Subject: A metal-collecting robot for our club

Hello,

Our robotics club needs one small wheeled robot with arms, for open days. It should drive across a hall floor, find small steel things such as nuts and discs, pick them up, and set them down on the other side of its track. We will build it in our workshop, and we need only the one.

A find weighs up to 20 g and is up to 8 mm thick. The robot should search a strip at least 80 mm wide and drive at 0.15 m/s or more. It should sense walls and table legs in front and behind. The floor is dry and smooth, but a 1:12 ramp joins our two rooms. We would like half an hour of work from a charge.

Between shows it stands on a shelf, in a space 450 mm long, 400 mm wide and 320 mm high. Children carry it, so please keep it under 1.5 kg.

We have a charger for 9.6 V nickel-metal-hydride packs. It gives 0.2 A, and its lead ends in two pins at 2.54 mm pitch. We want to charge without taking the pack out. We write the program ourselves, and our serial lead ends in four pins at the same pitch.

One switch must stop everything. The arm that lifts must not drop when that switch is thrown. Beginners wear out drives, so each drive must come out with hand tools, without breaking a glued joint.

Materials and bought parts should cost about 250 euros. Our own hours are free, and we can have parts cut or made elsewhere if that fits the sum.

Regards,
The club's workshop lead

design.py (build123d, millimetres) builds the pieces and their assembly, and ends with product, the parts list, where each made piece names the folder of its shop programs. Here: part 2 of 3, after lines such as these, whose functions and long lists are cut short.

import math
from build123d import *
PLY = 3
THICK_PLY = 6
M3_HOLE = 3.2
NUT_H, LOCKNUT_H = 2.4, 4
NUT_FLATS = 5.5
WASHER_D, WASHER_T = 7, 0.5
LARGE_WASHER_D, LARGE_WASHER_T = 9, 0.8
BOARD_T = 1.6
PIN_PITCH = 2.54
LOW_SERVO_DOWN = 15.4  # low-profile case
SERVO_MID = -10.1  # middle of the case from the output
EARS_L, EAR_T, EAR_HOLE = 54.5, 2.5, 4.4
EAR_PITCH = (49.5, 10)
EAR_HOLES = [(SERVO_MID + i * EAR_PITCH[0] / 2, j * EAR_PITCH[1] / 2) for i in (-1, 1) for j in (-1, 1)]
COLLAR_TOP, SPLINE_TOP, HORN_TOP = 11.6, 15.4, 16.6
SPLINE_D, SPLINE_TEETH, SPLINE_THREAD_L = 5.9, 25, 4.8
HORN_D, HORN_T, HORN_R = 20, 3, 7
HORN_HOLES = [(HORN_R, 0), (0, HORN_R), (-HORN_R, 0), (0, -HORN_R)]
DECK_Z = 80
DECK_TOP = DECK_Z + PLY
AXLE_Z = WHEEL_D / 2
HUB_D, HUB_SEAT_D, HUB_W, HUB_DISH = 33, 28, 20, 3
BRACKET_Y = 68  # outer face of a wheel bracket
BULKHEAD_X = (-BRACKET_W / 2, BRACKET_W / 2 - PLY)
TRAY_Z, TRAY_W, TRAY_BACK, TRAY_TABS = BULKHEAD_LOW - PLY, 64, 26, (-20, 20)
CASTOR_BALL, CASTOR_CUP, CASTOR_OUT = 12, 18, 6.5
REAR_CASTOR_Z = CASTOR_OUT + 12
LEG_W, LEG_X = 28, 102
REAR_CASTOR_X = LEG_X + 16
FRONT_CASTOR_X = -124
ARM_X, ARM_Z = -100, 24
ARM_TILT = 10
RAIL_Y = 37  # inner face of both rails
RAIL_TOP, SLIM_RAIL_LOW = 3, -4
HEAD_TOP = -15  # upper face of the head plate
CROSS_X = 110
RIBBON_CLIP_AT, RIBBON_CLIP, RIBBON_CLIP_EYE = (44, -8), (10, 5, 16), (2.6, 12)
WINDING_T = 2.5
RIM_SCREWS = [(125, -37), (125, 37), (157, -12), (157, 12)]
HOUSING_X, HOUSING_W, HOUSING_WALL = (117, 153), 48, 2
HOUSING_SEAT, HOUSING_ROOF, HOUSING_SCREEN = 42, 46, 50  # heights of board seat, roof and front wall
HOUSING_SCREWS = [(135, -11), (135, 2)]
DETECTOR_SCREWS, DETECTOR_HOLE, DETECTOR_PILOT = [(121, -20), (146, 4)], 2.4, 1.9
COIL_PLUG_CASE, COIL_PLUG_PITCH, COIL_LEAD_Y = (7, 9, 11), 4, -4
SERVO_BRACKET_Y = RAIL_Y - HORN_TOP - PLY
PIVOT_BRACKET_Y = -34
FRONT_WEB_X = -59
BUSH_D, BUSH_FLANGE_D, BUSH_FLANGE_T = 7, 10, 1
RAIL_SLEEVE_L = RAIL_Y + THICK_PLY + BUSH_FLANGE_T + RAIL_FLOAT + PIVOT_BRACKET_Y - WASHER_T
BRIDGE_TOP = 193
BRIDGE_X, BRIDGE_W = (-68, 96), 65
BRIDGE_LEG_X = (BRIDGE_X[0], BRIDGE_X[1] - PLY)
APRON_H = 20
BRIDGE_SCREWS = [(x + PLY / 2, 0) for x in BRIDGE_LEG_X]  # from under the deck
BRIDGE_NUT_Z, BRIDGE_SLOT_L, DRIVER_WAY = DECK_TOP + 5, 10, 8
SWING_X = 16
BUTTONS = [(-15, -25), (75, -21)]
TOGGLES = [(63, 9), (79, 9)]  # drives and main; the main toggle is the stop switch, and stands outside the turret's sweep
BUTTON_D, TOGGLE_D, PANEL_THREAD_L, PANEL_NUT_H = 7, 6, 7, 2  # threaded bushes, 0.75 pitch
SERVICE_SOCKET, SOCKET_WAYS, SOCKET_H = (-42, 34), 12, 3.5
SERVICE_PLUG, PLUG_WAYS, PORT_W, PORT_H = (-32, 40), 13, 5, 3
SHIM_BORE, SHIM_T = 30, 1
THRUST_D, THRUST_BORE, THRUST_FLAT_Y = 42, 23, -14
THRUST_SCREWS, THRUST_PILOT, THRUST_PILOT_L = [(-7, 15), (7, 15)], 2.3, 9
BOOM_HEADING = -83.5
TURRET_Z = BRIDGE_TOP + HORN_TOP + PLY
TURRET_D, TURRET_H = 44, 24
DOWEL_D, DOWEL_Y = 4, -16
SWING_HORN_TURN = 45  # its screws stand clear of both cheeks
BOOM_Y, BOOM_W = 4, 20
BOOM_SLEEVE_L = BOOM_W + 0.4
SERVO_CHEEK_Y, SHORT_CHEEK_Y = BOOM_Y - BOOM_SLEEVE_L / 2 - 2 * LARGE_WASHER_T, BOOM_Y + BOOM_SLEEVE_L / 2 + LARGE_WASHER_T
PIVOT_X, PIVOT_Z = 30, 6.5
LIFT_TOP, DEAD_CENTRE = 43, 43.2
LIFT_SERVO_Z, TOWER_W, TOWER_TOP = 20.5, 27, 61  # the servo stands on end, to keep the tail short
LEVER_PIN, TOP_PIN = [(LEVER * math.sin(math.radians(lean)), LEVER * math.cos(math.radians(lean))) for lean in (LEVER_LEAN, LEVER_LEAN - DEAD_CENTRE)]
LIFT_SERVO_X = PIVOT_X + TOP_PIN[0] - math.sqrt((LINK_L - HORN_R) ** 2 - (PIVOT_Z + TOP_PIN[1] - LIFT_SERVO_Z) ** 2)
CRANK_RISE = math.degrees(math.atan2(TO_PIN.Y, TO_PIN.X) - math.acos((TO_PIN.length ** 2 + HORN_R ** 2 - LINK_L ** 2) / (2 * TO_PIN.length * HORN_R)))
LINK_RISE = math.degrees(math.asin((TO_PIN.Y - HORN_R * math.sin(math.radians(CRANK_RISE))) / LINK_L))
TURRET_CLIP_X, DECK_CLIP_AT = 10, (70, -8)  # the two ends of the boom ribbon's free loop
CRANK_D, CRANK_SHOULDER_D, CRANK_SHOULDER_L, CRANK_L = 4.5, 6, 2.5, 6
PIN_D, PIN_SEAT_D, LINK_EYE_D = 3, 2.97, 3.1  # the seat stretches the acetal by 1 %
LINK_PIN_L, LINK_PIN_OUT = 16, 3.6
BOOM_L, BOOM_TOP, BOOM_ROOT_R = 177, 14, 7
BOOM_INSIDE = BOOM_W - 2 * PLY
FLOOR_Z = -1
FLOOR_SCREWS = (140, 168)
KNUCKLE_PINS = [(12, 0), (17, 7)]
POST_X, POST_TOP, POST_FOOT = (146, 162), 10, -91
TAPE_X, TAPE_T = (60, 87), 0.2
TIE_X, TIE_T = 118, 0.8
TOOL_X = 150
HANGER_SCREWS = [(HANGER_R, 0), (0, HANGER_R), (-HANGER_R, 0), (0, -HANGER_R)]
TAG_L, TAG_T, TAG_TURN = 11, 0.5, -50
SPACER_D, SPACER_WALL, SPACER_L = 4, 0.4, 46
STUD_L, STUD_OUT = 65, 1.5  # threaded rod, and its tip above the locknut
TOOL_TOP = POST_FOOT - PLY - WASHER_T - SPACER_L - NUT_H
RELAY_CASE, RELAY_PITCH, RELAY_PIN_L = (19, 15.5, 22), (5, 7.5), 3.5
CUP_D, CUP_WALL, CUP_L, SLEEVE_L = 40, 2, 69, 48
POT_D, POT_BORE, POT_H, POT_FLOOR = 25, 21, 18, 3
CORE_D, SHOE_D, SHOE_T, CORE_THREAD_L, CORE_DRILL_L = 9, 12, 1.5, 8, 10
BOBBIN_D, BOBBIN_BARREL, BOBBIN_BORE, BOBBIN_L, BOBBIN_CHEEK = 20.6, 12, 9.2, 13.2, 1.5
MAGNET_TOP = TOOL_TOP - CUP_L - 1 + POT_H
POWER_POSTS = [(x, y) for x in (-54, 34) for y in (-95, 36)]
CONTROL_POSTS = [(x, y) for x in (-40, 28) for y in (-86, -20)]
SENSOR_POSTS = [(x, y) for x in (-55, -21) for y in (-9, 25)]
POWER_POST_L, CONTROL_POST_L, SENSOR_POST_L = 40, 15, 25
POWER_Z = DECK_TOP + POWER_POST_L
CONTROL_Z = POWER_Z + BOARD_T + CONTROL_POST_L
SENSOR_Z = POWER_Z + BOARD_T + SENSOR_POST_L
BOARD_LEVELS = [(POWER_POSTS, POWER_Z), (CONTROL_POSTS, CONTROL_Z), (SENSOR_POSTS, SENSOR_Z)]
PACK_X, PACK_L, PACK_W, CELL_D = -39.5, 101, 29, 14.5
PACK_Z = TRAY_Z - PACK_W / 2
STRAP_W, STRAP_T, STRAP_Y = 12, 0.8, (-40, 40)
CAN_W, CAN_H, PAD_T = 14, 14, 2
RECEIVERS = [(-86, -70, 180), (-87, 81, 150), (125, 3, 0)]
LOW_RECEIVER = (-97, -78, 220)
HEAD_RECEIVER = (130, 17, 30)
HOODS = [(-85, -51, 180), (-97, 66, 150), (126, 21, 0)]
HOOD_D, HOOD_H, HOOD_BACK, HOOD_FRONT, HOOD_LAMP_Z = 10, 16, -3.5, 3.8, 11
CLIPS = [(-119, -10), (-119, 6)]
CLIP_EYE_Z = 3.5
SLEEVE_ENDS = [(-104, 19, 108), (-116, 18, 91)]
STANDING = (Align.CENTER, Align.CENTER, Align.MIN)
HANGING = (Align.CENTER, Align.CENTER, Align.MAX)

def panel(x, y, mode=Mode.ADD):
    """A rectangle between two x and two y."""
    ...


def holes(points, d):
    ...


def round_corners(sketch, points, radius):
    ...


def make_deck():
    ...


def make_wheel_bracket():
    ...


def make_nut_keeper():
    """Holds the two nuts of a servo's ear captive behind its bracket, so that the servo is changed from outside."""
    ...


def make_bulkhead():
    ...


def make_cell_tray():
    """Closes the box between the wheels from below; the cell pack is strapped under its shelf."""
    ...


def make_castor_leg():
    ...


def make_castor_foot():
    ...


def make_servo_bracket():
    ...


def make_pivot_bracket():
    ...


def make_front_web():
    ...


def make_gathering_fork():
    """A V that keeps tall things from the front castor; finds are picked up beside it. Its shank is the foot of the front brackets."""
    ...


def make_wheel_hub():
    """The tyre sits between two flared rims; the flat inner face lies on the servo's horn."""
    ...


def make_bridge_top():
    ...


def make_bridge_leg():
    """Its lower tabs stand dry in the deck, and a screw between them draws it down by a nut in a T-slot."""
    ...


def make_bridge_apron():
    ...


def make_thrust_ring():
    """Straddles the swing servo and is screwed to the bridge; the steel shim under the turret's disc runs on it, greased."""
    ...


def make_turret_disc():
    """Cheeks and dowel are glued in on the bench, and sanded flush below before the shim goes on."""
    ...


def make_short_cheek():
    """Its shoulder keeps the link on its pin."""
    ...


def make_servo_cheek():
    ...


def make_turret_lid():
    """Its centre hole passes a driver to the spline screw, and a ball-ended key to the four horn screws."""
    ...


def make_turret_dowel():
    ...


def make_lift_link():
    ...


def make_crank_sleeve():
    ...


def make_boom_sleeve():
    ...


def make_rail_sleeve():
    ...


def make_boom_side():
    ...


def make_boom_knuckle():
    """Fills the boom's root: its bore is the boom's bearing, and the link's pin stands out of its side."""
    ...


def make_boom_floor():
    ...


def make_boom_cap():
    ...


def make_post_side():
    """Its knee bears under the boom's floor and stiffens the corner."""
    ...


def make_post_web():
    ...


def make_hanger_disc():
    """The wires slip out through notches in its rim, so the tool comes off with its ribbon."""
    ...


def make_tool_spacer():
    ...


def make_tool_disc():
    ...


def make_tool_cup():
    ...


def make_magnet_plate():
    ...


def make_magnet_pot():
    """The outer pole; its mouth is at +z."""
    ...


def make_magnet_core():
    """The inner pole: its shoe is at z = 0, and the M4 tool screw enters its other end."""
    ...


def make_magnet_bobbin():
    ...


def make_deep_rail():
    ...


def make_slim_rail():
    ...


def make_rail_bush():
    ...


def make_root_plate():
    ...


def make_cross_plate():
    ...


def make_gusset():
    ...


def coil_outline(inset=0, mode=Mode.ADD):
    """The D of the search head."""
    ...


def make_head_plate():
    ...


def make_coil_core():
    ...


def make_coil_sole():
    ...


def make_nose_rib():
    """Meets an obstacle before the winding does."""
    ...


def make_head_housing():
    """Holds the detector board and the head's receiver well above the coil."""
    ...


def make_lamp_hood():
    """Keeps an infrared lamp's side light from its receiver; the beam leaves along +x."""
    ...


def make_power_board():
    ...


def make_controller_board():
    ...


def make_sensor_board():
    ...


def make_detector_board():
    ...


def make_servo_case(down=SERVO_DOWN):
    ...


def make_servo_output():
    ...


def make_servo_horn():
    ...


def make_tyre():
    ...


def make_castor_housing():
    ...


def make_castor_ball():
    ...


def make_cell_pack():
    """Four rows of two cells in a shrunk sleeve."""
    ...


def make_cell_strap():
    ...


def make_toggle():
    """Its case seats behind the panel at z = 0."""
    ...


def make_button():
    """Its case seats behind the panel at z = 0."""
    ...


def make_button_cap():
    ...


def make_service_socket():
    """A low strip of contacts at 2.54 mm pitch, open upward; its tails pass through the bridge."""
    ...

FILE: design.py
def make_service_plug():
    """A crimp housing that lies on its side at the bridge's edge, open toward +y: its last two contacts take the charger."""
    with BuildPart() as port:
        Box(PLUG_WAYS * PIN_PITCH + 0.5, PORT_W, PORT_H, align=STANDING)
        with Locations((0, PORT_W / 2, PORT_H / 2)), GridLocations(PIN_PITCH, 0, PLUG_WAYS, 1):
            Box(1, PORT_W, 1, mode=Mode.SUBTRACT)
    return port.part


def make_receiver():
    """A 40 kHz infrared receiver in a tinplate can, which looks along +x."""
    with BuildPart() as can:
        with BuildSketch():
            RectangleRounded(CAN_W, CAN_W, 0.8)
        extrude(amount=CAN_H)
        with Locations((CAN_W / 2, 0, CAN_H / 2)):
            Box(2, 6, 6, mode=Mode.SUBTRACT)
        with Locations(Location((CAN_W / 2 - 1, 0, CAN_H / 2), (0, 90, 0))):
            Cone(2, 1, 1, align=STANDING)  # lens
        with Locations((-CAN_W / 2, 0, CAN_H / 2)), GridLocations(0, PIN_PITCH, 1, 3):
            Box(6, 0.6, 0.6)
    return can.part


def make_receiver_pad():
    with BuildPart() as pad:
        with BuildSketch():
            RectangleRounded(CAN_W + 3, CAN_W + 3, 3)
        extrude(amount=PAD_T)
    return pad.part


def make_lamp():
    with BuildPart() as lamp:
        Cylinder(2.5, 8.6, align=STANDING)
        fillet(lamp.edges().group_by(Axis.Z)[-1], 2.4)
        Cylinder(2.9, 1, align=STANDING)
        with GridLocations(PIN_PITCH, 0, 2, 1):
            Box(0.5, 0.5, 4, align=HANGING)
    return lamp.part


def make_cable_clip():
    with BuildPart() as clip:
        with BuildSketch(Plane.XZ) as side:
            Polygon((-5, 0), (11, 0), (11, 2), (4, 2), (4, 7), (-5, 7), align=None)
            round_corners(side, [(-5, 7), (4, 7)], 3)
            holes([(0, CLIP_EYE_Z)], 3.6)
        extrude(amount=3.5, both=True)
    return clip.part


def make_ribbon_clip():
    """Sticks on by its face at y = 0, and holds a flat cable that runs along x."""
    with BuildPart() as clip:
        Box(*RIBBON_CLIP, align=(Align.CENTER, Align.MAX, Align.CENTER))
        fillet(clip.edges().filter_by(Axis.X).group_by(Axis.Y)[0], 1.5)
        with Locations((0, -RIBBON_CLIP[1] / 2, 0)):
            Box(RIBBON_CLIP[0], *RIBBON_CLIP_EYE, mode=Mode.SUBTRACT)
    return clip.part


def make_earth_tag():
    with BuildPart() as tag:
        with BuildSketch():
            Circle(4)
            panel((0, TAG_L), (-1.8, 1.8))
            holes([(0, 0)], 4.3)
        extrude(amount=TAG_T)
    return tag.part


def make_relay():
    """It stands on its head, pins up."""
    with BuildPart() as relay:
        Box(*RELAY_CASE, align=STANDING)
        fillet(relay.edges().filter_by(Axis.Z), 0.6)
        with Locations((0, 0, RELAY_CASE[2])), GridLocations(*RELAY_PITCH, 4, 2):
            Box(0.8, 0.5, RELAY_PIN_L, align=STANDING)
    return relay.part


def make_coil_plug():
    with BuildPart() as plug:
        Box(*COIL_PLUG_CASE, align=STANDING)
        with Locations((0, 0, COIL_PLUG_CASE[2])), GridLocations(0, COIL_PLUG_PITCH, 1, 2):
            Hole(1, 5)
    return plug.part


def make_search_winding():
    with BuildPart() as winding:
        with BuildSketch():
            coil_outline()
            coil_outline(WINDING_T, Mode.SUBTRACT)
        extrude(amount=PLY)
    return winding.part


def make_magnet_winding():
    with BuildPart() as winding:
        with BuildSketch(Plane.XY.offset(BOBBIN_CHEEK)):
            Circle(BOBBIN_D / 2 - 0.3)
            holes([(0, 0)], BOBBIN_BARREL)
        extrude(amount=BOBBIN_L - 2 * BOBBIN_CHEEK)
    return winding.part


def make_tool_sleeve():
    with BuildPart() as sleeve:
        with BuildSketch():
            Circle(CUP_D / 2 + 0.4)
            holes([(0, 0)], CUP_D - 0.3)  # shrunk on
        extrude(amount=SLEEVE_L)
    return sleeve.part


def make_cable_sleeve():
    with BuildPart() as sleeve:
        with BuildSketch():
            Circle(1.8)
            holes([(0, 0)], 2.6)
        extrude(amount=math.dist(*SLEEVE_ENDS))
    return sleeve.part


def make_boom_tape():
    with BuildPart() as tape:
        with BuildSketch(Plane.YZ):
            panel((-BOOM_W / 2 - TAPE_T, BOOM_W / 2 + TAPE_T), (-6, TAPE_T))
            panel((-BOOM_W / 2, BOOM_W / 2), (-6, 0), Mode.SUBTRACT)
        extrude(amount=TAPE_X[1] - TAPE_X[0])
    return tape.part


def make_wire_tie():
    """Twisted shut round the boom; it holds the thin wire where that leaves the channel."""
    half = BOOM_W / 2
    with BuildPart() as tie:
        with BuildSketch(Plane.YZ) as loop:
            panel((-half - TIE_T, half + TIE_T), (-BOOM_ROOT_R - TIE_T, BOOM_TOP + TIE_T))
            fillet(loop.vertices(), TIE_T)
            panel((-half, half), (-BOOM_ROOT_R, BOOM_TOP), Mode.SUBTRACT)
            panel((-6, -6 + 2 * TIE_T), (BOOM_TOP, BOOM_TOP + 5))
        extrude(amount=TIE_T)
    return tie.part


# Fasteners

def make_screw(length, d=3, head_d=5.6, head_h=2.4):
    """A pan head screw with a cross recess."""
    with BuildPart() as screw:
        Cylinder(head_d / 2, head_h, align=STANDING)
        fillet(screw.edges().group_by(Axis.Z)[-1], head_h / 2)
        with Locations(*[Location((0, 0, head_h), (0, 0, turn)) for turn in (0, 90)]):
            Box(d, d / 4, head_h, mode=Mode.SUBTRACT)
        Cylinder(d / 2, length, align=HANGING)
    return screw.part


def make_cap_screw(length):
    with BuildPart() as screw:
        Cylinder(2.75, 3, align=STANDING)
        chamfer(screw.edges().group_by(Axis.Z)[-1], 0.25)
        with BuildSketch(Plane.XY.offset(3)):
            RegularPolygon(1.25, 6, major_radius=False)
        extrude(amount=-1.65, mode=Mode.SUBTRACT)
        Cylinder(1.5, length, align=HANGING)
    return screw.part


def make_stud():
    with BuildPart() as stud:
        Cylinder(1.5, STUD_L, align=HANGING)
        chamfer(stud.edges().filter_by(GeomType.CIRCLE), 0.3)
    return stud.part


def make_nut(height=NUT_H):
    """An M3 nut; above NUT_H it is a locknut's collar."""
    with BuildPart() as nut:
        with BuildSketch():
            RegularPolygon(NUT_FLATS / 2, 6, major_radius=False)
        extrude(amount=NUT_H)
        Cylinder(2.6, height, align=STANDING)
        Hole(1.5)
    return nut.part


def make_panel_nut(d, flats):
    with BuildPart() as nut:
        with BuildSketch():
            RegularPolygon(flats / 2, 6, major_radius=False)
            holes([(0, 0)], d)
        extrude(amount=PANEL_NUT_H)
    return nut.part


def make_washer(d=WASHER_D, thickness=WASHER_T, bore=M3_HOLE):
    with BuildPart() as washer:
        Cylinder(d / 2, thickness, align=STANDING)
        Hole(bore / 2)
    return washer.part


def make_pin(length):
    with BuildPart() as pin:
        Cylinder(PIN_D / 2, length, align=STANDING)
        chamfer(pin.edges().filter_by(GeomType.CIRCLE), 0.3)
    return pin.part


def make_standoff(length):
    with BuildPart() as standoff:
        with BuildSketch():
            RegularPolygon(2.75, 6, major_radius=False)
        extrude(amount=length)
        with Locations((0, 0, length), Location((0, 0, 0), (180, 0, 0))):
            Hole(1.5, 7)
    return standoff.part


# Where the groups stand

FLIP = Rot(180, 0, 0)
TURRET = Pos(SWING_X, 0, TURRET_Z) * Rot(0, 0, BOOM_HEADING)
BOOM = TURRET * Pos(PIVOT_X, BOOM_Y, PIVOT_Z)
TOOL = BOOM * Pos(TOOL_X, 0, 0)
MAGNET = TOOL * Pos(0, 0, MAGNET_TOP) * FLIP
ARM = Pos(ARM_X, 0, ARM_Z) * Rot(0, ARM_TILT, 0) * Rot(0, 0, 180)
HEAD = ARM * Pos(0, 0, HEAD_TOP)
DETECTOR = HEAD * Pos(0, 0, HOUSING_SEAT)
PACK = Pos(PACK_X, 0, PACK_Z)
CASTORS = [Pos(FRONT_CASTOR_X, 0, CASTOR_OUT), Pos(REAR_CASTOR_X, 0, REAR_CASTOR_Z)]
WHEEL_SERVOS = [Plane((0, side * BRACKET_Y, AXLE_Z), (0, 0, -1), (0, side, 0)).location for side in (-1, 1)]
HEAD_SERVO = Plane((ARM_X, SERVO_BRACKET_Y + PLY, ARM_Z), (-1, 0, 0), (0, 1, 0)).location
SWING_SERVO = Pos(SWING_X, 0, BRIDGE_TOP)
LIFT_SERVO = TURRET * Plane((LIFT_SERVO_X, SERVO_CHEEK_Y, LIFT_SERVO_Z), (0, 0, -1), (0, 1, 0)).location
SERVOS = [*WHEEL_SERVOS, HEAD_SERVO, SWING_SERVO]
KEEPERS = [servo * Pos(SERVO_MID, 0, -2 * PLY) * Rot(0, 0, turn) * Pos(EAR_PITCH[0] / 2, 0, 0) for servo in SERVOS[:3] for turn in (180, 0)]
HEAD_HORN = HEAD_SERVO * Rot(0, 0, ARM_TILT)
SWING_HORN = SWING_SERVO * Rot(0, 0, BOOM_HEADING + SWING_HORN_TURN)
LIFT_HORN = LIFT_SERVO * Rot(0, 0, -90 - CRANK_RISE)
HORNS = [*WHEEL_SERVOS, HEAD_HORN, SWING_HORN, LIFT_HORN]
CRANK = LIFT_HORN * Pos(HORN_R, 0, HORN_TOP)
LINK = CRANK * Pos(0, 0, (CRANK_SHOULDER_L + CRANK_L - PLY) / 2) * Rot(0, 0, CRANK_RISE - LINK_RISE)
BOOM_PIVOT = BOOM * Rot(90, 0, 0)
RAIL_PIVOT = Pos(ARM_X, PIVOT_BRACKET_Y - WASHER_T, ARM_Z) * Rot(90, 0, 0)
RAIL_CLIP = ARM * Pos(RIBBON_CLIP_AT[0], -RAIL_Y - PLY, RIBBON_CLIP_AT[1])
EARTH_TAG = TOOL * Pos(0, 0, MAGNET_TOP + PLY) * Rot(0, 0, TAG_TURN)
DECK_CLIP = Plane((*DECK_CLIP_AT, DECK_TOP), (0, -1, 0), (1, 0, 0)).location
TURRET_CLIP = TURRET * Pos(TURRET_CLIP_X, SHORT_CHEEK_Y + PLY, TURRET_H / 2) * FLIP
PIVOT_HEAD = TURRET * Pos(PIVOT_X, SERVO_CHEEK_Y - THICK_PLY, PIVOT_Z) * Rot(90, 0, 0)
PIVOT_NUT = TURRET * Pos(PIVOT_X, SHORT_CHEEK_Y + PLY, PIVOT_Z) * Rot(-90, 0, 0)
INNER_WASHERS = [*[PIVOT_HEAD * FLIP * Pos(0, 0, THICK_PLY + k * LARGE_WASHER_T) for k in range(2)], PIVOT_NUT * FLIP * Pos(0, 0, PLY)]
CANS = [*[Pos(x, y, DECK_TOP + PAD_T) * Rot(0, 0, turn) for x, y, turn in RECEIVERS],
        Pos(*LOW_RECEIVER[:2], DECK_Z - CAN_H) * Rot(0, 0, LOW_RECEIVER[2]),
        HEAD * Pos(*HEAD_RECEIVER[:2], HOUSING_ROOF) * Rot(0, 0, HEAD_RECEIVER[2])]
HOOD_PLACES = [Pos(x, y, DECK_TOP) * Rot(0, 0, turn) for x, y, turn in HOODS]
LAMPS = [hood * Pos(HOOD_BACK - 1, 0, HOOD_LAMP_Z) * Rot(0, 90, 0) for hood in HOOD_PLACES]
COIL_PLUG = HEAD * Pos(CROSS_X - COIL_PLUG_CASE[0] / 2, COIL_LEAD_Y, 4)
CABLE_SLEEVE = Plane(SLEEVE_ENDS[0], z_dir=Vector(SLEEVE_ENDS[1]) - SLEEVE_ENDS[0]).location


def lengthwise(y, thickness=PLY):
    """Stands a plate in the x-z plane, from y on."""
    return Pos(0, y + thickness, 0) * Rot(90, 0, 0)


def crosswise(x):
    """Stands a plate in the y-z plane, from x on."""
    return Pos(x, 0, 0) * Plane.YZ.location


def spots(points, z):
    return [Pos(x, y, z) for x, y in points]


if __name__ == "__main__":
    wheel_bracket, bulkhead, castor_leg, bridge_leg = make_wheel_bracket(), make_bulkhead(), make_castor_leg(), make_bridge_leg()
    boom_side, post_side, spacer, gusset = make_boom_side(), make_post_side(), make_tool_spacer(), make_gusset()
    hub, tyre, castor, ball, hood = make_wheel_hub(), make_tyre(), make_castor_housing(), make_castor_ball(), make_lamp_hood()
    case, output, horn = make_servo_case(), make_servo_output(), make_servo_horn()
    strap, toggle, button, button_cap = make_cell_strap(), make_toggle(), make_button(), make_button_cap()
    receiver, pad, lamp, clip = make_receiver(), make_receiver_pad(), make_lamp(), make_cable_clip()
    screw = {length: make_screw(length) for length in (5, 6, 8, 10, 12, 16, 20)}
    standoff = {length: make_standoff(length) for length in (POWER_POST_L, CONTROL_POST_L, SENSOR_POST_L)}
    nut, locknut, washer, knuckle_pin = make_nut(), make_nut(LOCKNUT_H), make_washer(), make_pin(BOOM_W)
    ring_screw, tapping_screw = make_screw(9.5, 2.9, 5.5), make_screw(6.5, 2.2, 4.2, 1.8)
    turret_screw, hanger_screw, large_washer = make_cap_screw(8), make_stud(), make_washer(LARGE_WASHER_D, LARGE_WASHER_T)
    keeper, ribbon_clip = make_nut_keeper(), make_ribbon_clip()
    toggle_nut, button_nut = make_panel_nut(TOGGLE_D, 8), make_panel_nut(BUTTON_D, 10)

    assembly = Compound(children=[
        Pos(0, 0, DECK_Z) * make_deck(),  # Deck-1
        *[lengthwise(y) * wheel_bracket for y in (-BRACKET_Y, BRACKET_Y - PLY)],  # Wheel bracket
        *[crosswise(x) * bulkhead for x in BULKHEAD_X],  # Bulkhead
        Pos(0, 0, TRAY_Z) * make_cell_tray(),  # Cell tray-1
        *[Pos(LEG_X + LEG_W / 2, 0, 0) * lengthwise(y) * castor_leg for y in (-LEG_W / 2 - PLY, LEG_W / 2)],  # Castor leg
        crosswise(LEG_X) * castor_leg,  # Castor leg-3
        Pos(LEG_X, 0, REAR_CASTOR_Z) * make_castor_foot(),  # Castor foot-1
        lengthwise(SERVO_BRACKET_Y) * make_servo_bracket(),  # Servo bracket-1
        lengthwise(PIVOT_BRACKET_Y) * make_pivot_bracket(),  # Pivot bracket-1
        crosswise(FRONT_WEB_X) * make_front_web(),  # Front web-1
        Pos(0, 0, CASTOR_OUT) * make_gathering_fork(),  # Gathering fork-1
        *[place * castor for place in CASTORS],  # Castor housing
        *[place * ball for place in CASTORS],  # Castor ball

        *[servo * case for servo in WHEEL_SERVOS],  # Wheel servo
        *[servo * output for servo in WHEEL_SERVOS],  # Wheel servo output
        *[servo * case for servo in (HEAD_SERVO, SWING_SERVO)],  # Arm servo
        *[place * output for place in (HEAD_HORN, SWING_HORN)],  # Arm servo output
        LIFT_SERVO * make_servo_case(LOW_SERVO_DOWN),  # Lift servo-1
        LIFT_HORN * output,  # Lift servo output-1
        *[servo * spot * washer for servo in (*SERVOS, LIFT_SERVO) for spot in spots(EAR_HOLES, EAR_T)],  # Ear washer
        *[servo * spot * screw[12] for servo in SERVOS for spot in spots(EAR_HOLES, EAR_T + WASHER_T)],  # Ear screw
        *[LIFT_SERVO * spot * screw[16] for spot in spots(EAR_HOLES, EAR_T + WASHER_T)],  # Long ear screw
        *[servo * spot * FLIP * locknut for servo in SERVOS for spot in spots(EAR_HOLES, -PLY)],  # Ear nut
        *[LIFT_SERVO * spot * FLIP * locknut for spot in spots(EAR_HOLES, -THICK_PLY)],  # Ear nut
        *[place * keeper for place in KEEPERS],  # Nut keeper
        *[place * horn for place in HORNS],  # Horn
        *[place * Pos(0, 0, HORN_TOP) * screw[5] for place in HORNS],  # Spline screw
        *[HEAD_HORN * spot * screw[6] for spot in spots(HORN_HOLES, HORN_TOP + PLY)],  # Horn screw
        *[SWING_HORN * spot * washer for spot in spots(HORN_HOLES, HORN_TOP + PLY)],  # Turret washer
        *[SWING_HORN * spot * turret_screw for spot in spots(HORN_HOLES, HORN_TOP + PLY + WASHER_T)],  # Turret screw
        *[servo * Pos(0, 0, HORN_TOP) * hub for servo in WHEEL_SERVOS],  # Wheel hub
        *[servo * Pos(0, 0, HORN_TOP) * tyre for servo in WHEEL_SERVOS],  # Tyre
        *[servo * spot * screw[20] for servo in WHEEL_SERVOS for spot in spots(HORN_HOLES, HORN_TOP + HUB_W - HUB_DISH)],  # Hub screw

        PACK * make_cell_pack(),  # Cell pack-1
        *[PACK * Pos(0, y, 0) * strap for y in STRAP_Y],  # Cell strap

        *[spot * standoff[POWER_POST_L] for spot in spots(POWER_POSTS, DECK_TOP)],  # Power standoff
        *[spot * standoff[CONTROL_POST_L] for spot in spots(CONTROL_POSTS, POWER_Z + BOARD_T)],  # Controller standoff
        *[spot * standoff[SENSOR_POST_L] for spot in spots(SENSOR_POSTS, POWER_Z + BOARD_T)],  # Sensor standoff
        Pos(0, 0, POWER_Z) * make_power_board(),  # Power board-1
        Pos(0, 0, CONTROL_Z) * make_controller_board(),  # Controller board-1
        Pos(0, 0, SENSOR_Z) * make_sensor_board(),  # Sensor board-1
        *[spot * FLIP * screw[8] for spot in spots(POWER_POSTS, DECK_Z)],  # Deck screw
        *[spot * FLIP * screw[6] for spot in spots(CONTROL_POSTS + SENSOR_POSTS, POWER_Z)],  # Standoff screw
        *[spot * screw[6] for posts, z in BOARD_LEVELS for spot in spots(posts, z + BOARD_T)],  # Board screw
        *[can * Pos(0, 0, -PAD_T) * pad for can in CANS[:3]],  # Receiver pad
        *[can * receiver for can in CANS],  # Infrared receiver
        *[place * hood for place in HOOD_PLACES],  # Lamp hood
        *[place * lamp for place in LAMPS],  # Infrared lamp
        *[spot * clip for spot in spots(CLIPS, DECK_TOP)],  # Cable clip
        CABLE_SLEEVE * make_cable_sleeve(),  # Cable sleeve-1

        *[crosswise(x) * bridge_leg for x in BRIDGE_LEG_X],  # Bridge leg
        *[spot * nut for spot in spots(BRIDGE_SCREWS, BRIDGE_NUT_Z)],  # Bridge nut
        *[spot * washer for spot in spots(BRIDGE_SCREWS, DECK_Z - WASHER_T)],  # Bridge washer
        *[spot * FLIP * screw[12] for spot in spots(BRIDGE_SCREWS, DECK_Z - WASHER_T)],  # Bridge screw
        Pos(0, 0, BRIDGE_TOP - PLY - APRON_H) * lengthwise(BRIDGE_W / 2 - PLY) * make_bridge_apron(),  # Bridge apron-1
        Pos(0, 0, BRIDGE_TOP - PLY) * make_bridge_top(),  # Bridge top-1
        *[spot * Rot(0, 0, 90) * toggle for spot in spots(TOGGLES, BRIDGE_TOP - PLY)],  # Toggle switch
        *[spot * toggle_nut for spot in spots(TOGGLES, BRIDGE_TOP)],  # Toggle nut
        *[spot * button for spot in spots(BUTTONS, BRIDGE_TOP - PLY)],  # Push button
        *[spot * button_nut for spot in spots(BUTTONS, BRIDGE_TOP)],  # Button nut
        *[spot * button_cap for spot in spots(BUTTONS, BRIDGE_TOP - PLY)],  # Button cap
        Pos(*SERVICE_SOCKET, BRIDGE_TOP) * make_service_socket(),  # Service socket-1
        Pos(*SERVICE_PLUG, BRIDGE_TOP) * make_service_plug(),  # Service plug-1
        SWING_SERVO * make_thrust_ring(),  # Thrust ring-1
        *[SWING_SERVO * spot * FLIP * ring_screw for spot in spots(THRUST_SCREWS, -PLY)],  # Ring screw

        TURRET * Pos(0, 0, -PLY) * make_turret_disc(),  # Turret disc-1
        TURRET * Pos(0, 0, -PLY - SHIM_T) * make_washer(THRUST_D, SHIM_T, SHIM_BORE),  # Thrust shim-1
        TURRET * lengthwise(SHORT_CHEEK_Y) * make_short_cheek(),  # Short cheek-1
        TURRET * lengthwise(SERVO_CHEEK_Y - THICK_PLY, THICK_PLY) * make_servo_cheek(),  # Servo cheek-1
        TURRET * Pos(0, DOWEL_Y, -PLY) * make_turret_dowel(),  # Turret dowel-1
        TURRET * Pos(0, 0, TURRET_H) * make_turret_lid(),  # Turret lid-1
        CRANK * make_crank_sleeve(),  # Crank sleeve-1
        CRANK * Pos(0, 0, CRANK_L) * washer,  # Washer-1
        CRANK * Pos(0, 0, CRANK_L + WASHER_T) * screw[10],  # Crank screw-1
        LINK * make_lift_link(),  # Lift link-1
        BOOM_PIVOT * Pos(0, 0, -BOOM_SLEEVE_L / 2) * make_boom_sleeve(),  # Boom sleeve-1
        *[place * large_washer for place in (*INNER_WASHERS, PIVOT_HEAD, PIVOT_NUT)],  # Pivot washer
        PIVOT_HEAD * Pos(0, 0, LARGE_WASHER_T) * make_cap_screw(40),  # Boom pivot screw-1
        PIVOT_NUT * Pos(0, 0, LARGE_WASHER_T) * locknut,  # Locknut-1

        *[BOOM * lengthwise(y) * boom_side for y in (-BOOM_W / 2, BOOM_INSIDE / 2)],  # Boom side
        BOOM_PIVOT * Pos(0, 0, -BOOM_INSIDE / 2) * make_boom_knuckle(),  # Boom knuckle-1
        *[BOOM_PIVOT * spot * knuckle_pin for spot in spots(KNUCKLE_PINS, -BOOM_W / 2)],  # Knuckle pin
        BOOM_PIVOT * Pos(*LEVER_PIN, -BOOM_INSIDE / 2 - LINK_PIN_OUT) * make_pin(LINK_PIN_L),  # Link pin-1
        BOOM * Pos(0, 0, FLOOR_Z) * make_boom_floor(),  # Boom floor-1
        BOOM * crosswise(BOOM_L) * make_boom_cap(),  # Boom cap-1
        *[BOOM * Pos(x, 0, FLOOR_Z) * FLIP * screw[8] for x in FLOOR_SCREWS],  # Floor screw
        *[BOOM * Pos(x, 0, FLOOR_Z + PLY) * locknut for x in FLOOR_SCREWS],  # Floor nut
        BOOM * Pos(TAPE_X[0], 0, BOOM_TOP) * make_boom_tape(),  # Boom tape-1
        BOOM * Pos(TIE_X, 0, 0) * make_wire_tie(),  # Wire tie-1
        *[BOOM * lengthwise(y) * post_side for y in (-BOOM_INSIDE / 2, BOOM_INSIDE / 2 - PLY)],  # Post side
        BOOM * crosswise(POST_X[0]) * make_post_web(),  # Post web-1

        TOOL * Pos(0, 0, POST_FOOT - PLY) * make_hanger_disc(),  # Hanger disc-1
        *[TOOL * spot * nut for z in (TOOL_TOP - PLY - NUT_H, TOOL_TOP) for spot in spots(HANGER_SCREWS, z)],  # Stud nut
        *[TOOL * spot * spacer for spot in spots(HANGER_SCREWS, TOOL_TOP + NUT_H)],  # Tool spacer
        *[TOOL * spot * washer for spot in spots(HANGER_SCREWS, TOOL_TOP + NUT_H + SPACER_L)],  # Spacer washer
        *[TOOL * spot * hanger_screw for spot in spots(HANGER_SCREWS, POST_FOOT + LOCKNUT_H + STUD_OUT)],  # Hanger screw
        *[TOOL * spot * locknut for spot in spots(HANGER_SCREWS, POST_FOOT)],  # Hanger nut
        TOOL * Pos(0, 0, TOOL_TOP - PLY) * make_tool_disc(),  # Tool disc-1
        TOOL * Pos(0, 0, TOOL_TOP) * make_relay(),  # Reversing relay-1
        TOOL * Pos(0, 0, TOOL_TOP - CUP_L) * make_tool_cup(),  # Tool cup-1
        TOOL * Pos(0, 0, TOOL_TOP - SLEEVE_L) * make_tool_sleeve(),  # Tool sleeve-1
        TOOL * Pos(0, 0, MAGNET_TOP) * make_magnet_plate(),  # Magnet plate-1
        EARTH_TAG * make_earth_tag(),  # Earth tag-1
        EARTH_TAG * Pos(0, 0, TAG_T) * make_screw(12, 4, 8, 3.1),  # Magnet screw-1
        MAGNET * make_magnet_pot(),  # Magnet pot-1
        MAGNET * Pos(0, 0, POT_H) * FLIP * make_magnet_core(),  # Magnet core-1
        MAGNET * Pos(0, 0, POT_FLOOR) * make_magnet_bobbin(),  # Magnet bobbin-1
        MAGNET * Pos(0, 0, POT_FLOOR) * make_magnet_winding(),  # Magnet winding-1

        ARM * lengthwise(-RAIL_Y - PLY) * make_deep_rail(),  # Deep rail-1
        ARM * lengthwise(RAIL_Y, THICK_PLY) * make_slim_rail(),  # Slim rail-1
        Pos(ARM_X, -RAIL_Y - THICK_PLY - BUSH_FLANGE_T, ARM_Z) * Rot(-90, 0, 0) * make_rail_bush(),  # Rail bush-1
        RAIL_PIVOT * Pos(0, 0, RAIL_SLEEVE_L) * FLIP * make_rail_sleeve(),  # Rail sleeve-1
        RAIL_PIVOT * Pos(0, 0, RAIL_SLEEVE_L) * washer,  # Washer-2
        RAIL_PIVOT * FLIP * Pos(0, 0, WASHER_T + PLY) * washer,  # Washer-3
        RAIL_PIVOT * FLIP * washer,  # Washer-4
        RAIL_PIVOT * Pos(0, 0, RAIL_SLEEVE_L + WASHER_T) * screw[20],  # Rail pivot screw-1
        RAIL_PIVOT * FLIP * Pos(0, 0, PLY + 2 * WASHER_T) * locknut,  # Locknut-2
        *[place * ribbon_clip for place in (RAIL_CLIP, DECK_CLIP, TURRET_CLIP)],  # Ribbon clip
        ARM * Pos(0, 0, RAIL_TOP - PLY) * make_root_plate(),  # Root plate-1
        ARM * crosswise(CROSS_X) * make_cross_plate(),  # Cross plate-1

        ARM * Pos(CROSS_X, RAIL_Y, RAIL_TOP - PLY) * gusset,  # Gusset-1
        HEAD * Pos(CROSS_X, -RAIL_Y, PLY) * FLIP * gusset,  # Gusset-2
        HEAD * Pos(0, 0, -PLY) * make_head_plate(),  # Head plate-1
        HEAD * Pos(0, 0, -2 * PLY) * make_coil_core(),  # Coil core-1
        HEAD * Pos(0, 0, -2 * PLY) * make_search_winding(),  # Search winding-1
        HEAD * Pos(0, 0, -3 * PLY) * make_coil_sole(),  # Coil sole-1
        HEAD * lengthwise(-PLY / 2) * make_nose_rib(),  # Nose rib-1
        *[HEAD * spot * FLIP * screw[12] for spot in spots(RIM_SCREWS + HOUSING_SCREWS, -2 * PLY)],  # Nylon screw
        *[HEAD * spot * nut for spot in spots(RIM_SCREWS, 0) + spots(HOUSING_SCREWS, HOUSING_WALL)],  # Nylon nut
        HEAD * make_head_housing(),  # Head housing-1
        DETECTOR * make_detector_board(),  # Detector board-1
        *[DETECTOR * spot * tapping_screw for spot in spots(DETECTOR_SCREWS, BOARD_T)],  # Detector screw
        COIL_PLUG * make_coil_plug(),  # Coil plug-1
    ])

    def folder(name):
        return name.lower().replace(" ", "_")

    def made(name, material, finish, **more):
        return {name: {"folder": folder(name), "material": material, "finish": finish, **more}}

    def bought(name, what, finish, material, grams, **more):
        return {name: {"bought": what, "finish": finish, "material": material, "grams": grams, **more}}

    def tapped(start, end, d=3, pitch=0.5):
        return {"male": False, "d": d, "pitch": pitch, "from": start, "to": end}

    def servo_unit(name, what, grams):
        return (bought(name, what, "black plastic", "pa6, glass-filled", grams - 1.2)
                | bought(f"{name} output", what, "brass", "brass", 1.2, threads=[tapped([0, 0, SPLINE_TOP], [0, 0, SPLINE_TOP - SPLINE_THREAD_L])]))

    def panel_unit(name, what, d, grams):
        return bought(name, what, "chrome", "brass", grams, threads=[{"male": True, "d": d, "pitch": 0.75, "from": [0, 0, 0], "to": [0, 0, PANEL_THREAD_L]}])

    def standoff_unit(name, length):
        return bought(name, f"hexagon standoff M3 x {length}, female-female, 5.5 across flats, aluminium", "aluminium", "aluminium", length * 0.06,
                      threads=[tapped([0, 0, 0], [0, 0, 7]), tapped([0, 0, length], [0, 0, length - 7])])

    plywood = ["Deck", "Wheel bracket", "Bulkhead", "Cell tray", "Castor leg", "Castor foot", "Servo bracket", "Pivot bracket", "Front web",
               "Gathering fork", "Bridge leg", "Bridge apron", "Bridge top", "Turret disc", "Short cheek", "Servo cheek", "Turret lid",
               "Boom side", "Boom floor", "Boom cap", "Post side", "Post web", "Hanger disc", "Tool disc", "Magnet plate",
               "Deep rail", "Slim rail", "Root plate", "Cross plate", "Gusset", "Head plate", "Coil core", "Coil sole", "Nose rib", "Nut keeper"]
    # Screws into horns, splines, standoffs, plain nuts and the magnet's core are set with a threadlocker that is safe for plastics.
    # The servos' ears are screwed down hard under washers, without their rubber grommets, so that the axes stay in line.
    standard = {"Ear screw": "ISO7045 M3x12", "Spline screw": "ISO7045 M3x5", "Horn screw": "ISO7045 M3x6", "Hub screw": "ISO7045 M3x20",
                "Deck screw": "ISO7045 M3x8", "Standoff screw": "ISO7045 M3x6", "Board screw": "ISO7045 M3x6", "Bridge screw": "ISO7045 M3x12",
                "Long ear screw": "ISO7045 M3x16", "Turret screw": "ISO4762 M3x8", "Ring screw": "TAPPING 2.9x9.5",
                "Crank screw": "ISO7045 M3x10", "Boom pivot screw": "ISO4762 M3x40", "Rail pivot screw": "ISO7045 M3x20",
                "Floor screw": "ISO7045 M3x8", "Hanger screw": "ROD M3x65", "Magnet screw": "ISO7045 M4x12",
                "Detector screw": "TAPPING 2.2x6.5", "Knuckle pin": "ISO2338 3x20", "Link pin": "ISO2338 3x16",
                **dict.fromkeys(("Ear nut", "Floor nut", "Hanger nut", "Locknut"), "ISO10511 M3"),
                **dict.fromkeys(("Bridge nut", "Stud nut"), "ISO4032 M3"),
                **dict.fromkeys(("Ear washer", "Spacer washer", "Turret washer", "Bridge washer", "Washer"), "ISO7089 M3")}
    castor_name = "ball castor 12, press-in 18, steel ball, 8 kg"
    pieces = {
        **{name: {"folder": folder(name), "material": "plywood", "finish": "maple"} for name in plywood},  # bare birch
        **made("Turret dowel", "beech", "beech"),
        **made("Wheel hub", "PETG", "#a8aca4 plastic"),
        **made("Head housing", "PETG", "black plastic"),
        **made("Lamp hood", "PETG", "black plastic"),
        **made("Thrust ring", "acetal (POM)", "black plastic"),
        **made("Boom knuckle", "acetal (POM)", "white plastic"),
        **made("Lift link", "aluminium 6061-T6", "aluminium"),  # stiff enough to push at the servo's stall; its eyes are greased
        **made("Magnet bobbin", "acetal (POM)", "white plastic"),
        **made("Crank sleeve", "brass C360", "brass"),
        **made("Boom sleeve", "brass C360", "brass"),
        **made("Rail sleeve", "free-cutting steel 11SMnPb30", "steel"),
        **made("Rail bush", "brass C360", "brass"),
        **made("Tool spacer", "brass C260", "brass"),
        **made("Tool cup", "acrylic", "#b4a060 plastic"),  # translucent amber
        **made("Magnet pot", "free-cutting steel 11SMnPb30", "zinc steel"),
        **made("Magnet core", "free-cutting steel 11SMnPb30", "zinc steel",
               threads=[tapped([0, 0, POT_H - POT_FLOOR], [0, 0, POT_H - POT_FLOOR - CORE_THREAD_L], 4, 0.7)]),
        **made("Power board", "FR4", "#1d5a32 plastic"),
        **made("Controller board", "FR4", "#101a14 plastic"),
        **made("Sensor board", "FR4", "#4f7a55 plastic"),
        **made("Detector board", "FR4", "#4f7a55 plastic"),
        **{name: {"bought": what} for name, what in standard.items()},
        **servo_unit("Wheel servo", "hobby servo standard 40 g, turns on and on, 0.4 N m", 42),
        **servo_unit("Arm servo", "hobby servo standard 55 g, metal gears, two ball bearings, 180 degrees, 1 N m", 55),
        **servo_unit("Lift servo", "hobby servo low profile 45 g, metal gears, two ball bearings, 120 degrees, 0.9 N m, 6 V", 45),
        **bought("Horn", "aluminium disc horn 20 x 3 for a 25-tooth spline, 4 x M3 on PCD 14", "aluminium", "aluminium", 2.4,
                 threads=[tapped([x, y, HORN_TOP], [x, y, HORN_TOP - HORN_T]) for x, y in HORN_HOLES]),
        **bought("Tyre", "model aircraft tyre 76 x 24, hollow rubber", "black rubber", "rubber", 40),  # drawn solid
        **bought("Castor housing", castor_name, "zinc steel", "zinc steel", 15.8),
        **bought("Castor ball", castor_name, "chrome", "bearing steel", 7.1),
        **bought("Pivot washer", "large or penny washer ISO7093 M3, 9 x 0.8, zinc steel", "zinc steel", "mild steel", 0.35),
        **bought("Thrust shim", "shim ring 30 x 42 x 1, steel, DIN 988", "steel", "steel strip, cold rolled", 5.3),
        **bought("Cell pack", "NiMH battery pack, 8 welded AA cells, 101 x 29 x 29, leads, 9.6 V 2000 mAh", "dark grey plastic", "steel", 222),
        **bought("Cell strap", "hook-and-loop strap 12 x 150", "black fabric", "fabric", 1, flexible=True),
        **standoff_unit("Power standoff", POWER_POST_L),
        **standoff_unit("Controller standoff", CONTROL_POST_L),
        **standoff_unit("Sensor standoff", SENSOR_POST_L),
        **bought("Receiver pad", "double-sided foam pad 17 x 17 x 2", "black foam", "foam", 0.1),
        **bought("Infrared receiver", "infrared receiver module 40 kHz, 5 V 3 mA, in a tinplate can", "tinned", "tinplate", 3),
        # The toggles' levers and the buttons' plungers are drawn fast in their cases
        **panel_unit("Toggle switch", "miniature toggle switch, on-off, M6 x 0.75 bush, 6 A 28 V DC", TOGGLE_D, 4),
        **panel_unit("Push button", "miniature push button, momentary, M7 x 0.75 bush, 1 A", BUTTON_D, 2.5),
        **bought("Toggle nut", "thin panel nut M6x0.75, hexagon 8, 2 thick, brass", "nickel", "brass", 0.5,
                 threads=[tapped([0, 0, 0], [0, 0, PANEL_NUT_H], TOGGLE_D, 0.75)]),
        **bought("Button nut", "thin panel nut M7x0.75, hexagon 10, 2 thick, brass", "nickel", "brass", 0.8,
                 threads=[tapped([0, 0, 0], [0, 0, PANEL_NUT_H], BUTTON_D, 0.75)]),
        **bought("Cable sleeve", "heat-shrink sleeve 4.8 / 2.4", "black plastic", "polyolefin", 0.1, flexible=True),
        **bought("Infrared lamp", "LED 5 mm, infrared 940 nm, 1.3 V 20 mA, 0.03 W", "clear", "epoxy", 0.3),
        **bought("Cable clip", "self-adhesive nylon cable clip 3.5 mm", "white plastic", "PA6", 0.5),
        **bought("Ribbon clip", "self-adhesive nylon clip for flat cable to 12 mm", "white plastic", "PA6", 0.5),
        **bought("Earth tag", "flat solder tag 4.3 x 15, tinned brass", "tinned", "brass", 0.3),
        **bought("Button cap", "push button cap 7 for a 4 mm plunger", "red plastic", "ABS", 0.2),
        **bought("Service socket", "pin header, female 1x12, 2.54 mm pitch, low, long tails", "black plastic", "PBT", 0.8),
        **bought("Service plug", "crimp housing 1x13, 2.54 mm pitch", "white plastic", "PA6", 0.8),
        **bought("Boom tape", "masking tape 27 wide", "#eeeedd plastic", "paper", 0.2, flexible=True),
        **bought("Wire tie", "twist tie, covered wire 0.8 x 100", "#8a3a1c plastic", "steel", 0.2, flexible=True),
        **bought("Reversing relay", "relay DPDT 2 A, coil 6 V 60 mA", "black plastic", "PBT", 10),
        **bought("Tool sleeve", "heat-shrink sleeve 50 / 25", "black plastic", "polyolefin", 3, flexible=True),
        # The wire is bought; both coils are wound here and varnished, and drawn as solid rings
        **bought("Magnet winding", "enamelled copper wire 0.2, 700 turns, 19 ohm, 6 V", "copper", "copper", 10),
        **bought("Search winding", "enamelled copper wire 0.25, 60 turns, 0.6 mH", "#8a3a1c paint", "copper", 7),
        **bought("Coil plug", "two-pin wire connector, 4 mm pitch", "black plastic", "PA6", 0.8),
        **bought("Nylon screw", "nylon pan head screw M3 x 12", "black plastic", "PA6", 0.15,
                 threads=[{"male": True, "d": 3, "pitch": 0.5, "from": [0, 0, 0], "to": [0, 0, -12]}]),
        **bought("Nylon nut", "nylon nut M3", "black plastic", "PA6", 0.06, threads=[tapped([0, 0, 0], [0, 0, NUT_H])]),
    }

    def copies(name, first, last=None):
        """Copies 1 to first, or first to last."""
        return [f"{name}-{k}" for k in (range(first, last + 1) if last else range(1, first + 1))]

    def one(*names):
        return [f"{name}-1" for name in names]

    def at(frame, x=0, y=0, z=0):
        return (frame * Pos(x, y, z)).position

    def way(frame, x, y, z):
        return at(frame, x, y, z) - at(frame)

    UP, AHEAD, LEFT = Vector(0, 0, 1), Vector(-1, 0, 0), Vector(0, -1, 0)
    BOOM_OUT, BOOM_SIDE = way(TURRET, 1, 0, 0), way(TURRET, 0, 1, 0)
    ARM_OUT, ARM_UP = way(ARM, 1, 0, 0), way(ARM, 0, 0, 1)

    bodies = {
        "chassis": ["Deck-1"],
        "left wheel": ["Wheel servo output-1", "Horn-1", "Spline screw-1", "Wheel hub-1", "Tyre-1", *copies("Hub screw", 4)],
        "right wheel": ["Wheel servo output-2", "Horn-2", "Spline screw-2", "Wheel hub-2", "Tyre-2", *copies("Hub screw", 5, 8)],
        "front ball": ["Castor ball-1"],
        "rear ball": ["Castor ball-2"],
        "arm": ["Arm servo output-1", "Horn-3", "Spline screw-3", "Infrared receiver-5", *copies("Horn screw", 4), *copies("Gusset", 2),
                *copies("Nylon screw", 6), *copies("Nylon nut", 6), *copies("Detector screw", 2),
                *one("Deep rail", "Slim rail", "Rail bush", "Root plate", "Cross plate", "Head plate", "Coil core", "Search winding",
                     "Coil sole", "Nose rib", "Head housing", "Detector board", "Coil plug", "Ribbon clip")],
        "turret": ["Arm servo output-2", "Horn-4", "Spline screw-4", *copies("Turret screw", 4), *copies("Turret washer", 4), "Ribbon clip-3",
                   *copies("Long ear screw", 4), *copies("Ear washer", 17, 20), *copies("Ear nut", 17, 20), *copies("Pivot washer", 5),
                   *one("Turret disc", "Thrust shim", "Short cheek", "Servo cheek", "Turret dowel", "Turret lid", "Lift servo", "Boom sleeve",
                        "Boom pivot screw", "Locknut")],
        "crank": ["Horn-5", "Spline screw-5", *one("Lift servo output", "Crank sleeve", "Washer", "Crank screw")],
        "link": ["Lift link-1"],
        "boom": [*copies("Boom side", 2), *copies("Knuckle pin", 2), *copies("Floor screw", 2), *copies("Floor nut", 2), *copies("Post side", 2),
                 *copies("Tool spacer", 4), *copies("Spacer washer", 4), *copies("Hanger screw", 4), *copies("Stud nut", 8), *copies("Hanger nut", 4),
                 *one("Boom knuckle", "Link pin", "Boom floor", "Boom cap", "Boom tape", "Post web", "Hanger disc", "Tool disc",
                      "Reversing relay", "Tool cup", "Tool sleeve", "Magnet plate", "Magnet screw", "Magnet pot", "Magnet core",
                      "Magnet bobbin", "Magnet winding", "Earth tag", "Wire tie")],
    }

    def joined(how, copy, *others):
        return [[copy, other, how] for other in others]

    front_frame = one("Servo bracket", "Pivot bracket", "Front web")
    # Glue is PVA from wood to wood, epoxy on metal and plastics, and their own adhesive on pads, clips and tape.
    joins = [
        *joined("glue", "Deck-1", *copies("Wheel bracket", 2), *copies("Bulkhead", 2), *copies("Castor leg", 3), *front_frame,
                "Ribbon clip-2", *copies("Receiver pad", 3), "Infrared receiver-4", *copies("Lamp hood", 3), *copies("Cable clip", 2)),
        *joined("glue", "Bulkhead-1", *copies("Wheel bracket", 2)),
        *joined("glue", "Bulkhead-2", *copies("Wheel bracket", 2)),
        *joined("glue", "Cell tray-1", *copies("Bulkhead", 2)),
        # The straps are drawn tight round shelf and pack, and closed on their own hooks
        *[[strap, held, "tie"] for strap in copies("Cell strap", 2) for held in one("Cell pack", "Cell tray")],
        *[join for k, bracket in enumerate((*copies("Wheel bracket", 2), "Servo bracket-1")) for n in (2 * k + 1, 2 * k + 2)
          for join in joined("glue", f"Nut keeper-{n}", bracket, *copies("Ear nut", 2 * n - 1, 2 * n))],
        *[[f"Bridge leg-{k}", f"Bridge nut-{k}", "glue"] for k in (1, 2)],
        *joined("glue", "Pivot bracket-1", "Washer-4"),
        *joined("glue", "Castor foot-1", *copies("Castor leg", 3), "Castor housing-2"),
        *joined("glue", "Castor leg-3", *copies("Castor leg", 2)),
        *joined("glue", "Gathering fork-1", *front_frame, "Castor housing-1"),
        *joined("glue", "Front web-1", *front_frame[:2]),
        *[[f"Receiver pad-{k}", f"Infrared receiver-{k}", "glue"] for k in (1, 2, 3)],
        *[[f"Lamp hood-{k}", f"Infrared lamp-{k}", "glue"] for k in (1, 2, 3)],
        *[[f"Wheel hub-{k}", f"Tyre-{k}", "press"] for k in (1, 2)],  # stretched over the rim
        *[[f"Push button-{k}", f"Button cap-{k}", "press"] for k in (1, 2)],
        *joined("glue", "Bridge top-1", *copies("Bridge leg", 2), *one("Bridge apron", "Service socket", "Service plug")),
        *joined("glue", "Bridge apron-1", *copies("Bridge leg", 2)),
        *joined("glue", "Turret disc-1", *one("Short cheek", "Servo cheek", "Turret dowel", "Thrust shim")),
        *joined("glue", "Pivot washer-1", "Servo cheek-1", "Pivot washer-2"),
        *joined("glue", "Short cheek-1", "Pivot washer-3", "Ribbon clip-3"),
        *joined("glue", "Turret lid-1", *one("Short cheek", "Servo cheek", "Turret dowel")),
        *joined("press", "Boom knuckle-1", *copies("Knuckle pin", 2), "Link pin-1"),
        *joined("glue", "Boom side-1", *one("Boom floor", "Boom cap", "Boom tape", "Post side"), *copies("Knuckle pin", 2)),
        *joined("glue", "Boom side-2", *one("Boom floor", "Boom cap", "Boom tape"), "Post side-2", *copies("Knuckle pin", 2)),
        *joined("glue", "Post web-1", *copies("Post side", 2), "Boom floor-1"),
        *joined("glue", "Hanger disc-1", *copies("Post side", 2), "Post web-1"),
        *joined("glue", "Tool cup-1", *one("Tool disc", "Magnet plate")),
        *joined("glue", "Tool disc-1", "Reversing relay-1"),
        *joined("tie", "Wire tie-1", *copies("Boom side", 2)),
        *joined("press", "Tool cup-1", "Tool sleeve-1"),  # shrunk on warm
        *joined("linked", "Magnet winding-1", "Magnet bobbin-1"),
        *joined("glue", "Deep rail-1", *one("Root plate", "Cross plate", "Ribbon clip"), "Gusset-2"),
        *joined("glue", "Slim rail-1", *one("Root plate", "Cross plate", "Gusset", "Rail bush")),
        *joined("glue", "Cross plate-1", *copies("Gusset", 2), *one("Head plate", "Coil plug")),
        *joined("glue", "Coil core-1", *one("Head plate", "Coil sole")),
        *joined("glue", "Head plate-1", "Nose rib-1"),
        *joined("linked", "Search winding-1", "Coil core-1"),
        *joined("glue", "Head housing-1", "Infrared receiver-5"),
    ]

    def hinge(name, on, moves, point, axis, **more):
        return {"name": name, "type": "hinge", "on": on, "moves": moves, "at": point, "axis": axis, **more}

    joints = [
        hinge("left wheel", "chassis", "left wheel", at(WHEEL_SERVOS[0], z=HORN_TOP), LEFT),
        hinge("right wheel", "chassis", "right wheel", at(WHEEL_SERVOS[1], z=HORN_TOP), LEFT),
        # Each ball rolls every way, not about one axis
        hinge("front castor", "chassis", "front ball", at(CASTORS[0], z=CASTOR_BALL / 2 - CASTOR_OUT), LEFT),
        hinge("rear castor", "chassis", "rear ball", at(CASTORS[1], z=CASTOR_BALL / 2 - CASTOR_OUT), LEFT),
        hinge("head lift", "chassis", "arm", at(ARM), -LEFT, range=[-5, 55]),
        # The tool passes the front arm only with the boom raised.
        hinge("boom swing", "chassis", "turret", at(TURRET), UP, range=[-175, 5], after={"boom lift": LIFT_TOP}),
        hinge("boom lift", "turret", "boom", at(BOOM), -BOOM_SIDE, range=[-2, LIFT_TOP]),
        hinge("lift crank", "turret", "crank", at(LIFT_SERVO, z=HORN_TOP), BOOM_SIDE, range=[-4, 100]),
        hinge("crank pin", "crank", "link", at(LINK), BOOM_SIDE, range=[-95, 4]),
    ]

    # Rated torque is a third of stall. The lift link gears its servo down by 1.45 with the boom level, and by more as it rises.
    drives = [
        {"joint": "left wheel", "by": ["Wheel servo-1", "Wheel servo output-1"], "rated": 0.13, "peak": 0.4, "speed": 315},
        {"joint": "right wheel", "by": ["Wheel servo-2", "Wheel servo output-2"], "rated": 0.13, "peak": 0.4, "speed": 315},
        {"joint": "head lift", "by": ["Arm servo-1", "Arm servo output-1"], "rated": 0.33, "peak": 1, "speed": 60},
        {"joint": "boom swing", "by": ["Arm servo-2", "Arm servo output-2"], "rated": 0.33, "peak": 1, "speed": 60},
        {"joint": "boom lift", "by": ["Lift servo-1", "Lift servo output-1"], "rated": 0.43, "peak": 1.3, "speed": 45},
    ]

    def put(names, side, travel=30):
        return {"put": [names] if isinstance(names, str) else names, "from": side, "travel": travel}

    def in_place(name, how):
        return {"put": [name], "in_place": how}

    def group(name, first, *steps):
        return {"group": name, "steps": [{"put": [first]}, *steps]}

    def fit_servo(name, k, ears, side, screws=None):
        """The servo goes into its window; then its four washers and screws."""
        first, last = 4 * ears - 3, 4 * ears
        return [put([f"{name}-{k}", f"{name} output-{k}"], side, 50), put(copies("Ear washer", first, last), side, 15),
                put(screws or copies("Ear screw", first, last), side, 20)]

    def ear_nuts(ears, side):
        return put(copies("Ear nut", 4 * ears - 3, 4 * ears), side, 10)

    def with_nuts(name, bracket, ears, side):
        return group(name, bracket, put(copies("Nut keeper", 2 * ears - 1, 2 * ears), -side, 10), ear_nuts(ears, -side))

    def drive_bracket(k, side):
        return [with_nuts(f"bracket {k}", f"Wheel bracket-{k}", k, side), put(f"@bracket {k}", -UP, 80)]

    def wheel(k, side):
        return [*fit_servo("Wheel servo", k, k, side), put(f"Horn-{k}", side, 25), put(f"Spline screw-{k}", side, 25),
                group(f"wheel {k}", f"Wheel hub-{k}", put(f"Tyre-{k}", side)), put(f"@wheel {k}", side, 50),
                put(copies("Hub screw", 4 * k - 3, 4 * k), side)]

    order = [
        {"put": ["Deck-1"]},
        put(copies("Bulkhead", 2), -UP),
        *drive_bracket(1, LEFT),
        *drive_bracket(2, -LEFT),
        put(copies("Power standoff", 4), UP),
        put(copies("Deck screw", 4), -UP),
        put("Cell tray-1", -UP, 70),
        group("rear castor", "Castor foot-1", put(["Castor housing-2", "Castor ball-2"], -UP), put(copies("Castor leg", 2), UP),
              put("Castor leg-3", UP, 80)),
        put("@rear castor", -UP),
        with_nuts("head bracket", "Servo bracket-1", 3, -LEFT),
        group("front frame", "Gathering fork-1", put(["Castor housing-1", "Castor ball-1"], -UP), put("@head bracket", UP),
              put("Pivot bracket-1", UP), put("Washer-4", LEFT), put("Front web-1", UP, 80)),
        put("@front frame", -UP),
        *fit_servo("Arm servo", 1, 3, -LEFT),
        *wheel(1, LEFT),
        *wheel(2, -LEFT),

        group("search head", "Head plate-1", put("Coil core-1", -ARM_UP), put("Coil sole-1", -ARM_UP), in_place("Search winding-1", "wound"),
              put(copies("Nylon screw", 6), -ARM_UP), put(copies("Nylon nut", 4), ARM_UP), put("Head housing-1", ARM_UP),
              put(copies("Nylon nut", 5, 6), ARM_UP, 55), put("Nose rib-1", ARM_UP, 60), put("Cross plate-1", ARM_UP, 60),
              put("Deep rail-1", -LEFT), put("Slim rail-1", ARM_UP), put("Rail bush-1", LEFT), put("Root plate-1", ARM_UP),
              put(copies("Gusset", 2), ARM_UP), put("Coil plug-1", -ARM_OUT), put("Detector board-1", ARM_UP),
              put(copies("Detector screw", 2), ARM_UP), put("Infrared receiver-5", ARM_UP), put("Ribbon clip-1", -LEFT)),
        put("Horn-3", -LEFT),
        put("@search head", ARM_OUT, 100),
        put(["Spline screw-3", *copies("Horn screw", 4)], -LEFT),
        put("Rail sleeve-1", LEFT),
        put("Washer-2", LEFT),
        put("Rail pivot screw-1", LEFT),
        *[{"put": [name], "path": [-12 * LEFT, 25 * UP, 150 * AHEAD + 100 * UP]} for name in ("Washer-3", "Locknut-2")],

        group("board stack", "Power board-1", put(copies("Controller standoff", 4) + copies("Sensor standoff", 4), UP),
              put(copies("Standoff screw", 8), -UP)),
        put("@board stack", UP),
        put(copies("Board screw", 4), UP),
        put(one("Controller board", "Sensor board"), UP),
        put(copies("Board screw", 5, 12), UP),
        put(copies("Receiver pad", 3) + copies("Cable clip", 2) + ["Ribbon clip-2"], UP),
        put(copies("Infrared receiver", 3), UP),
        put("Infrared receiver-4", -UP, 20),
        *[step for k, place in enumerate(HOOD_PLACES, 1)
          for step in (group(f"lamp {k}", f"Lamp hood-{k}", put(f"Infrared lamp-{k}", way(place, -1, 0, 0))), put(f"@lamp {k}", UP))],

        group("bridge", "Bridge top-1", *fit_servo("Arm servo", 2, 4, UP), ear_nuts(4, -UP), put("Thrust ring-1", UP),
              put(copies("Ring screw", 2), -UP), put(copies("Toggle switch", 2) + copies("Push button", 2), -UP),
              put(copies("Toggle nut", 2) + copies("Button nut", 2), UP), put(copies("Button cap", 2), UP),
              put(one("Service socket", "Service plug"), UP), put("Bridge apron-1", -UP), put(copies("Bridge leg", 2), -UP),
              put(copies("Bridge nut", 2), AHEAD, 10)),
        put("@bridge", UP, 100),
        put(copies("Bridge washer", 2), -UP, 15),
        put(copies("Bridge screw", 2), -UP, 20),
        group("servo cheek", "Servo cheek-1", put("Pivot washer-1", BOOM_SIDE, 5), put("Pivot washer-2", BOOM_SIDE, 5)),
        group("short cheek", "Short cheek-1", put("Pivot washer-3", -BOOM_SIDE, 5), put("Ribbon clip-3", BOOM_SIDE, 10)),
        group("turret", "Turret disc-1", put(copies("Turret washer", 4), UP), put("@servo cheek", UP), put("@short cheek", UP),
              put("Turret dowel-1", UP), put("Thrust shim-1", -UP), put("Horn-4", -UP), put(copies("Turret screw", 4), UP),
              *fit_servo("Lift servo", 1, 5, BOOM_SIDE, copies("Long ear screw", 4)), ear_nuts(5, -BOOM_SIDE),
              put("Horn-5", BOOM_SIDE), put("Spline screw-5", BOOM_SIDE)),
        put("@turret", UP),

        group("magnet coil", "Magnet bobbin-1", in_place("Magnet winding-1", "wound")),
        group("magnet", "Magnet pot-1", put("@magnet coil", -UP), put("Magnet core-1", -UP), put("Magnet plate-1", UP), put("Earth tag-1", UP),
              put("Magnet screw-1", UP)),
        # Each hanger screw is locked to the tool disc between two nuts, and its locknut is run on, before the cup closes over the lower one.
        # Later a spanner on the upper nut holds it.
        group("tool", "Tool disc-1", put(copies("Hanger screw", 4), -UP, 70), put(copies("Stud nut", 4), -UP, 10),
              put(copies("Stud nut", 5, 8), UP, 65), put("Reversing relay-1", UP, 65),
              put(copies("Tool spacer", 4), UP, 65), put(copies("Spacer washer", 4), UP), put("Hanger disc-1", UP), put(copies("Hanger nut", 4), UP),
              put("Tool cup-1", -UP), put("@magnet", -UP), put("Tool sleeve-1", -UP, 75), put(copies("Post side", 2), UP), put("Post web-1", UP, 110)),
        group("boom", "Boom knuckle-1", put(copies("Knuckle pin", 2) + ["Link pin-1"], BOOM_SIDE),
              put("Boom side-2", BOOM_SIDE), put("Boom floor-1", -BOOM_SIDE), put("Boom side-1", -BOOM_SIDE), put("Boom cap-1", BOOM_OUT),
              put(copies("Floor screw", 2), -UP), put(copies("Floor nut", 2), UP), put("@tool", -UP), put("Boom tape-1", UP),
              in_place("Wire tie-1", "tied"), put("Lift link-1", BOOM_SIDE), put(one("Boom sleeve", "Crank sleeve"), -BOOM_SIDE)),
        {"put": ["@boom"], "path": [20 * BOOM_OUT, 40 * UP]},
        put("Pivot washer-4", -BOOM_SIDE, 8),
        put("Boom pivot screw-1", -BOOM_SIDE, 45),
        put(["Pivot washer-5", "Washer-1"], BOOM_SIDE),
        put(one("Locknut", "Crank screw"), BOOM_SIDE),
        put("Turret lid-1", UP, 45),
        put("Spline screw-4", UP, 40),
        in_place("Cable sleeve-1", "threaded"),
        {"put": ["Cell pack-1"], "path": [-5 * AHEAD, -60 * UP]},
        *[in_place(strap, "tied") for strap in copies("Cell strap", 2)],
    ]

    FRAMES = {"chassis": Pos(), "arm": ARM, "turret": TURRET, "boom": BOOM}
